Hand-over after the visit to a maker of vacuum manipulators for surface-science laboratories.

They need a metal bellows with a flange at each end, to join a fixed chamber port to the port on their moving stage. They want 300 a year. It is a premium product: a leak costs their user weeks, so tightness and life come before price.

**Motion and life**
- From the relaxed length: at least 20 mm closing and 10 mm opening, for 8,000 full strokes under vacuum.
- At the relaxed length: 12° of tilt or 1.5 mm of sideways offset, not both at once.
- The stage guides the port, prevents twist and has its own stops. Its drive can hold 700 N along the axis, air thrust and spring force together.

**Size**
- At most 130 mm face to face when relaxed, and 2.0 kg.
- Clear bore of at least 65 mm.

**Environment**
- Vacuum down to 10⁻⁹ mbar inside, room air outside; vented to atmosphere, never above.
- Baked at 180 °C, standing still.
- Helium leak below 2 × 10⁻⁹ mbar l/s.

**What it bolts to**
- Both ports are CF63 to ISO 3669, with 2 mm copper gaskets: 114.3 mm outside, eight M8 places on a 92.2 mm circle, knife tip on 77.2 mm and 0.65 mm under the face, 20° flank, recess wall 82.5 mm. Bolts are tightened to 20 N m.
- The stage port is 17.5 mm thick with plain holes. Only 30 mm is free behind it: enough to run on a nut, not to feed in a bolt.
- The chamber port's M8 bolts come through from behind and must tighten from there alone. Midway between them, eight M6 studs on a 100 mm circle stand 21 mm proud, to hold the unit meanwhile.
- The sides are open. Both ports stay parked at the relaxed spacing while a unit is fitted.

## Design

## What the air and the stage ask

The air pulls the two flanges together with the pressure times the mean area of the bellows. The drive's 700 N therefore limits the bellows' diameter as well as its stiffness. The worst case is the open end of the travel, where air and spring pull the same way.

The stroke must bend metal thin enough to survive 8,000 cycles, yet the wall must hold ultra-high vacuum. At 10⁻⁹ mbar, polymers and grease would give off too much gas. Fitting is a third problem: bolts must go in between two parked ports.

## Folds: formed or welded

I compare both types with 0.15 mm walls, 72 mm inside and 95 mm outside. Each fold wall is treated as a strip held at both edges, so its bending stress range is 3·E·t·δ/L², with E = 193,000 MPa.

| Option | Folds | Stress range over 30 mm | Result |
|---|---|---|---|
| Tube formed into folds at 5 mm pitch, using all 130 mm | 13 in 65 mm | 3·193,000·0.15·1.15/11.5² ≈ 760 MPa | Fewer seams and cheaper, but twice the stress |
| Foil rings welded at their edges | 38 in 50 mm | 3·193,000·0.15·0.39/9.5² ≈ 380 MPa | Chosen |

The welded stack has 76 rings. Each has a 1 mm flat land at bore and rim, which leaves 9.5 mm to bend. Two ripples, 0.5 mm deep, are pressed the same way on every ring so that they nest as the stack closes.

- **Travel:** 50 mm free, 27 mm closed and 62 mm open. That is 23 mm of closing and 12 mm of opening. Closed pitch is 27/38 = 0.71 mm.
- **Stress:** the strip formula gives about 440 MPa over all 35 mm. My fuller estimate at the weld roots is 350 MPa, still to be tested. The strip formula leaves out the air's steady load on each ring, which adds about 0.1013·9.5²/(2·0.15²) ≈ 200 MPa at the same edges.
- **Diameter:** a 90 mm stack leaves only 7 mm to bend and raises 440 to about 820 MPa. A 100 mm stack bends more easily, but its collar would reach over half the width of each M6 nut, against a quarter at 95 mm. I choose 95 mm.
- **Rate:** E·π·83.5·0.15³/(76·9.5³) ≈ 2.6 N/mm. Ripples make this uncertain; I take 2.7 N/mm.
- **Thrust:** 0.1013·π/4·83.5² ≈ 555 N. With 12 mm of opening the total is 555 + 12·2.7 ≈ 587 N.

## Tilt shares the stroke

At 14° the rim moves 47.5·0.244 = 11.6 mm, just inside the 12 mm of opening. A 2 mm offset bends the stack into an S and uses about 3·95·2/50 = 11.4 mm.

The stage's stops must respect this. Full tilt is allowed from the free length to 11 mm of closing. It then falls evenly to none at 23 mm closed, and to none at 12 mm open.

## Getting eight bolts past the collar

The stack needs a 95 mm collar at each end. The M8 bolts stand on 92.2 mm, so the collar blocks their straight way in. At the stage port they can't come from behind either.

| Stage-end bolting | What it needs | Result |
|---|---|---|
| Plain holes, M8 × 45 fed from the collar side | 45 + 5.3 mm head = 50.3 mm of neck | Unit grows from 114 to 149 mm |
| Fixed studs | 17.5 mm port + 6.8 mm nut = 24.3 mm proud | More than the 23 mm the stack can close |
| Slots open to the rim | Bolts laid in from the side | Chosen |

There is 15 mm between this flange and its collar. With the head pushed back to the collar, an M8 × 45 bolt reaches 45 − 9.7 − 15 = 20.3 mm in front of the face. The stack closes by 23 mm, so the bolt swings in and then enters the port's hole. Flange, port and nut take 39.3 mm of its length.

At the chamber end the flange is tapped M8, so the port's bolts need no nuts. Between the threads, 6.6 mm holes pass the M6 studs. Slipping over these takes 21 mm of closing. The 12 mm behind this flange takes the 6 mm of stud left showing and a 5.2 mm nut.

## Flanges: 15 mm and a stronger steel

A torque of 20 N m puts about 20/(0.2·0.008) = 12.5 kN in each bolt, 100 kN in all. Matching the port's 17.5 mm would take the mass from 1.74 to about 1.95 kg, almost the whole allowance. I take 15 mm.

The cost is at the slot roots, where I estimate elastic peaks above 400 MPa against a yield of 280 MPa. They will yield locally at the first tightening. Bolts are drawn up in small even steps to 20 N m. Whether the flange then stays flat enough to seal, also in the bake, has to be worked out before release. If not, the slotted flange must be thicker: 17.5 mm adds about 0.1 kg. The flanges are 316LN for its strength at these roots and at the knife edge through the bake.

## Ends that weld to foil

One end piece serves both ends: a neck 75.9 mm outside and 72 mm inside, with a collar. Its sockets are 2 mm deep in the slotted flange and 5 mm in the drilled one, which gives the two different gaps.

The foil can't be welded to a thick collar, because the foil would melt away first. The collar's edge is therefore a 0.4 mm lip over a groove 1 mm wide and 1.2 mm deep. Inside the lip's land the face falls by 0.8 mm to clear the ripples.

## Pieces and processes at 300 a year

| Piece | Per unit | Material | Process | What it asks of the shape |
|---|---|---|---|---|
| Slotted flange | 1 | 316LN | Turned from hollow bar, slots milled | Straight-through slots; spare stock to hold by |
| Drilled flange | 1 | 316LN | Turned, then drilled and tapped from the front | Through holes of stock sizes |
| End piece | 2 | 316L | Turned from hollow bar | Soft jaws for the thin neck |
| Bellows | 1 | 316L foil | Rings pressed, then welded at bore and rim | Flat lands for clamping; clean foil |

Press tools pay because every unit needs 76 rings. The flanges and end pieces need no press tools or moulds. Gaskets, bolts and nuts belong to the installation, so the unit holds no bought parts.

## Order of assembly

1. Weld the rings in pairs at the bore, then pair to pair at the rim. Leak-test the stack.
2. Degrease the flanges and end pieces.
3. Weld each neck into its socket from inside the bore, so that no crevice opens to the vacuum.
4. Turn the sealing faces now, because the neck weld can dish a flange by more than the knife edge allows. Finish the milling, drill and tap the holes, and clean again.
5. Weld the stack to the drilled flange's lip.
6. Line up both bolt patterns in a jig and weld the other lip, since the stack can't be twisted afterwards.
7. Restrain the flanges, pump down, bake and test with helium.

## Check against the brief

| Target | Verdict |
|---|---|
| 20 mm closing, 10 mm opening | Met: 23 and 12 mm |
| 12° tilt or 1.5 mm offset | Met: 14° or 2 mm at the free length |
| 8,000 strokes under vacuum | Not shown: fatigue to be worked out with the air load, then tested |
| 700 N on the drive | Met by calculation: about 587 N fully open; rate to be measured |
| 130 mm long | Met: 114 mm |
| 2.0 kg | Met: about 1.74 kg |
| 65 mm bore | Met: 72 mm at every section; tilt narrows the straight view through it |
| 10⁻⁹ mbar, leak below 2 × 10⁻⁹ mbar l/s | To be tested on every unit |
| 180 °C bake | All stainless steel; to be tested |
| CF63 faces, bolts and studs | Met in size: 114.3 mm outside, M8 on 92.2 mm, M6 on 100 mm, knife 77.2 mm, 0.65 mm deep at 20°, wall 82.5 mm; slot roots yield locally, so 20 N m is still open |
| Premium price level | Not costed |

**Weak spots still open**
- The slotted flange may not stay flat enough to seal at 20 N m. If so, it must be thicker.
- The weld roots yield at the first full stroke. If life falls short, the stack needs more folds; 16 mm of length is spare.
- The stack has no guide, stop or cover. A particle between the folds can pierce the foil. A sleeve must be added, unless the buyer can shield the stack.
- Pressure above atmosphere inside, which the brief excludes, could make the stack buckle sideways.
- A leaking stack can't be repaired. The whole unit is replaced; the buyer is to be asked about spares.

design.py (build123d, millimetres) builds the pieces and their assembly, and ends with product, the parts list, where each made piece names the folder of its shop programs. Its other words: bodies: what moves as one, the first standing still; joins: how the copies of a body hold; joints: a tree, each at 0 in the pose drawn; springs: their two ends; order: each copy with the way it comes from, and how far; show: about six seconds of the product at work; stands: false if it is held, hung or bolted down; mounted: what a wall, door or bench holds; hosted: borne by the machine named in part_of; part_of: the larger machine; yearly: how many are made in a year; spec: the ratings, loads, sizes and flows of such a product; turn: leaves its place by turning.

FILE: design.py
"""Edge-welded vacuum bellows between a slotted and a drilled CF63 flange."""
from math import radians, tan

from build123d import *


# CF63 knife-edge face (ISO 3669) on both flanges
FLANGE_D = 114.3
FLANGE_T = 15
BORE_D = 72
RECESS_D = 82.5
RECESS_DEPTH = 1.2
KNIFE_D = 77.2
KNIFE_DEPTH = 0.65
KNIFE_FLANK = 20  # degrees, falling outward to the recess wall
KNIFE_BACK = 0.2  # width of the steep inner flank
KNIFE_ROOT_R = 0.2  # where the flank meets the wall: the turning tool's nose
BOLT_CIRCLE = 92.2
BOLTS = 8
BOLT_START = 180 / BOLTS
EDGE = 0.5  # chamfer on turned rims
BREAK = 0.2  # chamfer on the mouths of holes and bores, and on the collars
CORNER_R = 0.5  # turned inside corners
LEAK_DEPTH = 0.5  # two opposite 90 degree grooves lead test helium to the gasket

# Slotted flange: M8 x 45 bolts are laid in from the side, heads behind this flange, and tightened at their nuts behind the mate
SLOT_W = 8.4
NEAR_SOCKET = 2
NEAR_LEAK_ANGLE = 45

# Drilled flange: M8 on the CF63 circle; between them, holes for the host's M6 studs, whose nuts go in beside the neck
TAP_D = 8
TAP_PITCH = 1.25
CLEAR_D = 6.6
CLEAR_CIRCLE = 100
FAR_SOCKET = 5
FAR_LEAK_ANGLE = 1.5 * BOLT_START  # between two holes

# End pieces: a neck, and a collar with a weld lip
SOCKET_D = 76  # in the back of each flange
NECK_D = SOCKET_D - 0.1
NECK_L = 17
COLLAR_T = 3.5
LIP_T = 0.4  # under three times the foil, so that both melt together
GROOVE_W = 1  # keeps the welding heat in the lip, and takes the chill ring
GROOVE_DEPTH = 1.2  # three times the lip's thickness
LAND = 1  # flat of the lip, and of each diaphragm at bore and rim, where they are clamped and welded
RELIEF = 0.8  # clears the ripples of the end diaphragm
RELIEF_RAMP = 3

BELLOWS_OD = 95
BELLOWS_ID = BORE_D
BELLOWS_L = 50
FOLDS = 38
FOIL = 0.15
RIPPLES = 2  # on each diaphragm, all pressed the same way so that they nest
RIPPLE_DEPTH = 0.5
BEAD_W = 0.4  # weld bead over two foils
RIM_DEPTH = 0.5  # how far in the gaps between the folds are drawn
SQUEEZE = 23  # closes the stack to 0.7 a fold
STRETCH = 12
TILT = 14  # degrees at the free length: opens one side by nearly STRETCH

WALL_DEPTH = KNIFE_DEPTH + (RECESS_D - KNIFE_D) / 2 * tan(radians(KNIFE_FLANK))
PITCH = BELLOWS_L / FOLDS
END_L = NECK_L + COLLAR_T
STACK_START = FLANGE_T - NEAR_SOCKET + END_L
STACK_END = STACK_START + BELLOWS_L
LENGTH = STACK_END + END_L - FAR_SOCKET + FLANGE_T
AXIS_Z = FLANGE_D / 2


def cf63_flange(socket, leak_angle):
    """A flange before its bolt pattern: sealing face on z = 0, socket for the neck in its back."""
    with BuildPart() as flange:
        with BuildSketch(Plane.XZ) as section:
            Polygon((BORE_D / 2, RECESS_DEPTH), (KNIFE_D / 2 - KNIFE_BACK, RECESS_DEPTH), (KNIFE_D / 2, KNIFE_DEPTH),
                    (RECESS_D / 2, WALL_DEPTH), (RECESS_D / 2, 0), (FLANGE_D / 2, 0), (FLANGE_D / 2, FLANGE_T),
                    (SOCKET_D / 2, FLANGE_T), (SOCKET_D / 2, FLANGE_T - socket), (BORE_D / 2, FLANGE_T - socket), align=None)
            fillet(section.vertices().sort_by_distance((RECESS_D / 2, WALL_DEPTH))[0], KNIFE_ROOT_R)
            chamfer(section.vertices().group_by(Axis.X)[-1], EDGE)
            chamfer(section.vertices().sort_by_distance((BORE_D / 2, RECESS_DEPTH))[0], BREAK)
            fillet(section.vertices().sort_by_distance((SOCKET_D / 2, FLANGE_T - socket))[0], CORNER_R)
        revolve(axis=Axis.Z)
        with BuildSketch(Plane.YZ.rotated((0, 0, leak_angle))):
            RegularPolygon(LEAK_DEPTH, 4)
        extrude(amount=FLANGE_D / 2, both=True, mode=Mode.SUBTRACT)
    return flange.part


def make_slotted_flange():
    with BuildPart() as flange:
        add(cf63_flange(NEAR_SOCKET, -NEAR_LEAK_ANGLE))
        with BuildSketch():
            with PolarLocations(FLANGE_D / 2, BOLTS, BOLT_START):
                SlotCenterToCenter(FLANGE_D - BOLT_CIRCLE, SLOT_W)
        extrude(amount=FLANGE_T, mode=Mode.SUBTRACT)
    return flange.part


def make_drilled_flange():
    with BuildPart() as flange:
        add(cf63_flange(FAR_SOCKET, FAR_LEAK_ANGLE))
        for face in (Plane.XY.reverse(), Plane.XY.offset(FLANGE_T)):
            for d, circle, start in ((TAP_D, BOLT_CIRCLE, BOLT_START), (CLEAR_D, CLEAR_CIRCLE, 0)):
                with Locations(face), PolarLocations(circle / 2, BOLTS, start):
                    CounterSinkHole(d / 2, d / 2 + BREAK, counter_sink_angle=90)
    return flange.part


def make_end_piece():
    """The neck's end lies on z = 0, the weld lip at the top."""
    rim = BELLOWS_OD / 2
    with BuildPart() as end:
        with BuildSketch(Plane.XZ) as section:
            Polygon((BORE_D / 2, 0), (NECK_D / 2, 0), (NECK_D / 2, NECK_L), (rim, NECK_L), (rim, END_L), (rim - LAND, END_L),
                    (rim - LAND - RELIEF_RAMP, END_L - RELIEF), (BORE_D / 2, END_L - RELIEF), align=None)
            chamfer(section.vertices().sort_by_distance((NECK_D / 2, 0))[0], EDGE)
            fillet(section.vertices().sort_by_distance((NECK_D / 2, NECK_L))[0], CORNER_R)
            chamfer(section.vertices().sort_by_distance((rim, NECK_L))[0], BREAK)
            with Locations((rim, END_L - LIP_T)):
                Rectangle(GROOVE_DEPTH, GROOVE_W, align=Align.MAX, mode=Mode.SUBTRACT)
        revolve(axis=Axis.Z)
    return end.part


def diaphragm(way):
    """One foil ring as it is pressed, its rim on z = 0: two lands, and ripples on a flat cone that rises (way 1, male) or falls (-1, female) to the bore."""
    rim, bore, steps = BELLOWS_OD / 2, BELLOWS_ID / 2, 2 * RIPPLES
    span, cone = rim - bore - 2 * LAND, way * (PITCH / 2 - FOIL)
    wave = [(rim - LAND - span * k / steps, cone * k / steps + RIPPLE_DEPTH * (k % 2)) for k in range(steps + 1)]
    with BuildPart() as ring:
        with BuildSketch(Plane.XZ):
            with BuildLine():
                for side in (0, way * FOIL):
                    Spline([(r, z + side) for r, z in wave], tangents=[(-1, 0), (-1, 0)], tangent_scalars=[1, 1])
                for edge, (r, z) in ((rim, wave[0]), (bore, wave[-1])):
                    Polyline((r, z), (edge, z), (edge, z + way * FOIL), (r, z + way * FOIL))
            make_face()
        revolve(axis=Axis.Z)
    return ring.part


def make_bellows():
    """FOLDS folds of diaphragm(1) and diaphragm(-1), welded in pairs at the bore and pair to pair at the rim: 275 g of foil."""
    with BuildPart() as bellows:
        with BuildSketch(Plane.XZ):
            with Locations((BELLOWS_ID / 2, 0)):
                Rectangle((BELLOWS_OD - BELLOWS_ID) / 2, BELLOWS_L, align=Align.MIN)
            with Locations((BELLOWS_OD / 2, BELLOWS_L / 2)), GridLocations(0, PITCH, 1, FOLDS):
                Polygon((0, (BEAD_W - PITCH) / 2), (0, (PITCH - BEAD_W) / 2), (-RIM_DEPTH, 0), align=None, mode=Mode.SUBTRACT)
        revolve(axis=Axis.Z)
    return bellows.part


if __name__ == "__main__":
    end_piece = make_end_piece()
    assembly = Compound(children=[
        Location((0, 0, AXIS_Z), (-90, 0, 0)) * make_slotted_flange(),  # Slotted flange-1
        Location((0, STACK_START - END_L, AXIS_Z), (-90, 0, 0)) * end_piece,  # End piece-1
        Location((0, STACK_START, AXIS_Z), (-90, 0, 0)) * make_bellows(),  # Bellows-1
        Location((0, STACK_END + END_L, AXIS_Z), (90, 0, 0)) * end_piece,  # End piece-2
        Location((0, LENGTH, AXIS_Z), (90, 0, 0)) * make_drilled_flange(),  # Drilled flange-1
    ])

COPIES = ["Slotted flange-1", "End piece-1", "Bellows-1", "End piece-2", "Drilled flange-1"]
product = {
    "name": "Edge-welded vacuum bellows with CF63 flanges",
    "yearly": 300,
    "pieces": {
        "Slotted flange": {"folder": "slotted_flange", "material": "stainless steel 316LN", "finish": "stainless steel"},
        "Drilled flange": {"folder": "drilled_flange", "material": "stainless steel 316LN", "finish": "stainless steel"},
        "End piece": {"folder": "end_piece", "material": "stainless steel 316L", "finish": "stainless steel"},
        "Bellows": {"folder": "bellows", "material": "stainless steel 316L", "finish": "stainless steel"},
    },
    # The stack belongs to neither end and flexes between them; it is listed with the fixed one
    "bodies": {"fixed end": ["Drilled flange-1", "End piece-2", "Bellows-1"], "moving end": ["Slotted flange-1", "End piece-1"]},
    "joins": [
        ["End piece-2", "Drilled flange-1", "weld"],  # TIG without filler, from inside the bore, before the sealing face is turned
        ["End piece-1", "Slotted flange-1", "weld"],  # likewise
        ["Bellows-1", "End piece-2", "weld"],  # micro-TIG or laser, all round the lip
    ],
    # The host guides the moving flange, ends its travel and bears the air's thrust of 555 N.
    # Each range holds with the other at 0; together they keep within the spec's "flex_limits".
    # The stack bends in any plane, or instead shifts 2 sideways at its free length; one plane of tilt is given
    "joints": [{"name": "flex", "type": "turn-slide", "on": "fixed end", "moves": "moving end", "hosted": True,
                "at": [0, (STACK_START + STACK_END) / 2, AXIS_Z], "axis": [0, 1, 0], "about": [0, 0, 1],
                "range": {"slide": [-STRETCH, SQUEEZE], "turn": [-TILT, TILT]}}],
    "springs": [{"copy": "Bellows-1", "from": ["fixed end", [0, STACK_END, AXIS_Z]], "to": ["moving end", [0, STACK_START, AXIS_Z]]}],
    "order": [
        {"put": ["Drilled flange-1"]},
        {"put": ["End piece-2"], "from": [0, -1, 0], "travel": 20},
        {"group": "near end", "steps": [{"put": ["Slotted flange-1"]}, {"put": ["End piece-1"], "from": [0, 1, 0], "travel": 20}]},
        {"put": ["Bellows-1"], "from": [0, -1, 0], "travel": 20},
        {"put": ["@near end"], "from": [0, -1, 0], "travel": 20},  # then the unit is baked out, and all its seams are tested with helium
    ],
    "show": [{"move": {"flex.slide": SQUEEZE}, "seconds": 1.2}, {"move": {"flex.slide": -STRETCH}, "seconds": 1.5},
             {"move": {"flex.slide": 0}, "seconds": 0.6}, {"move": {"flex.turn": TILT}, "seconds": 0.8},
             {"move": {"flex.turn": -TILT}, "seconds": 1.3}, {"move": {"flex.turn": 0}, "seconds": 0.8}],
    "stands": False,
    "mounted": ["Drilled flange-1"],  # the slotted flange is bolted to the host too, on its moving side
    "part_of": "vacuum manipulator",
    "spec": {
        "mates": [["Slotted flange-1", "CF63 flange", [0, 0, AXIS_Z], [0, -1, 0]],
                  ["Drilled flange-1", "CF63 flange", [0, LENGTH, AXIS_Z], [0, 1, 0]]],
        "size": [FLANGE_D, LENGTH, FLANGE_D],
        "vacuum": COPIES,
        "wetted": COPIES,
        "mbar": 1e-10,
        "bake_c": 200,
        "range_c": [20, 200],
        "grams": 1740,
        "leak_mbar_l_s": 1e-9,
        "cycles": 10000,
        # For the host's stops: [slide, greatest tilt either way], straight between. No side of the stack then passes SQUEEZE or STRETCH
        "flex_limits": [[-STRETCH, 0], [0, TILT], [SQUEEZE - STRETCH, TILT], [SQUEEZE, 0]],
        "flows": [{"of": "vacuum", "bar": -1, "in": [0, FLANGE_T / 2, AXIS_Z], "out": [0, LENGTH - FLANGE_T / 2, AXIS_Z], "bore": BORE_D}],
        "loads": [{"in": "Bellows-1", "bar": -1}],
    },
}
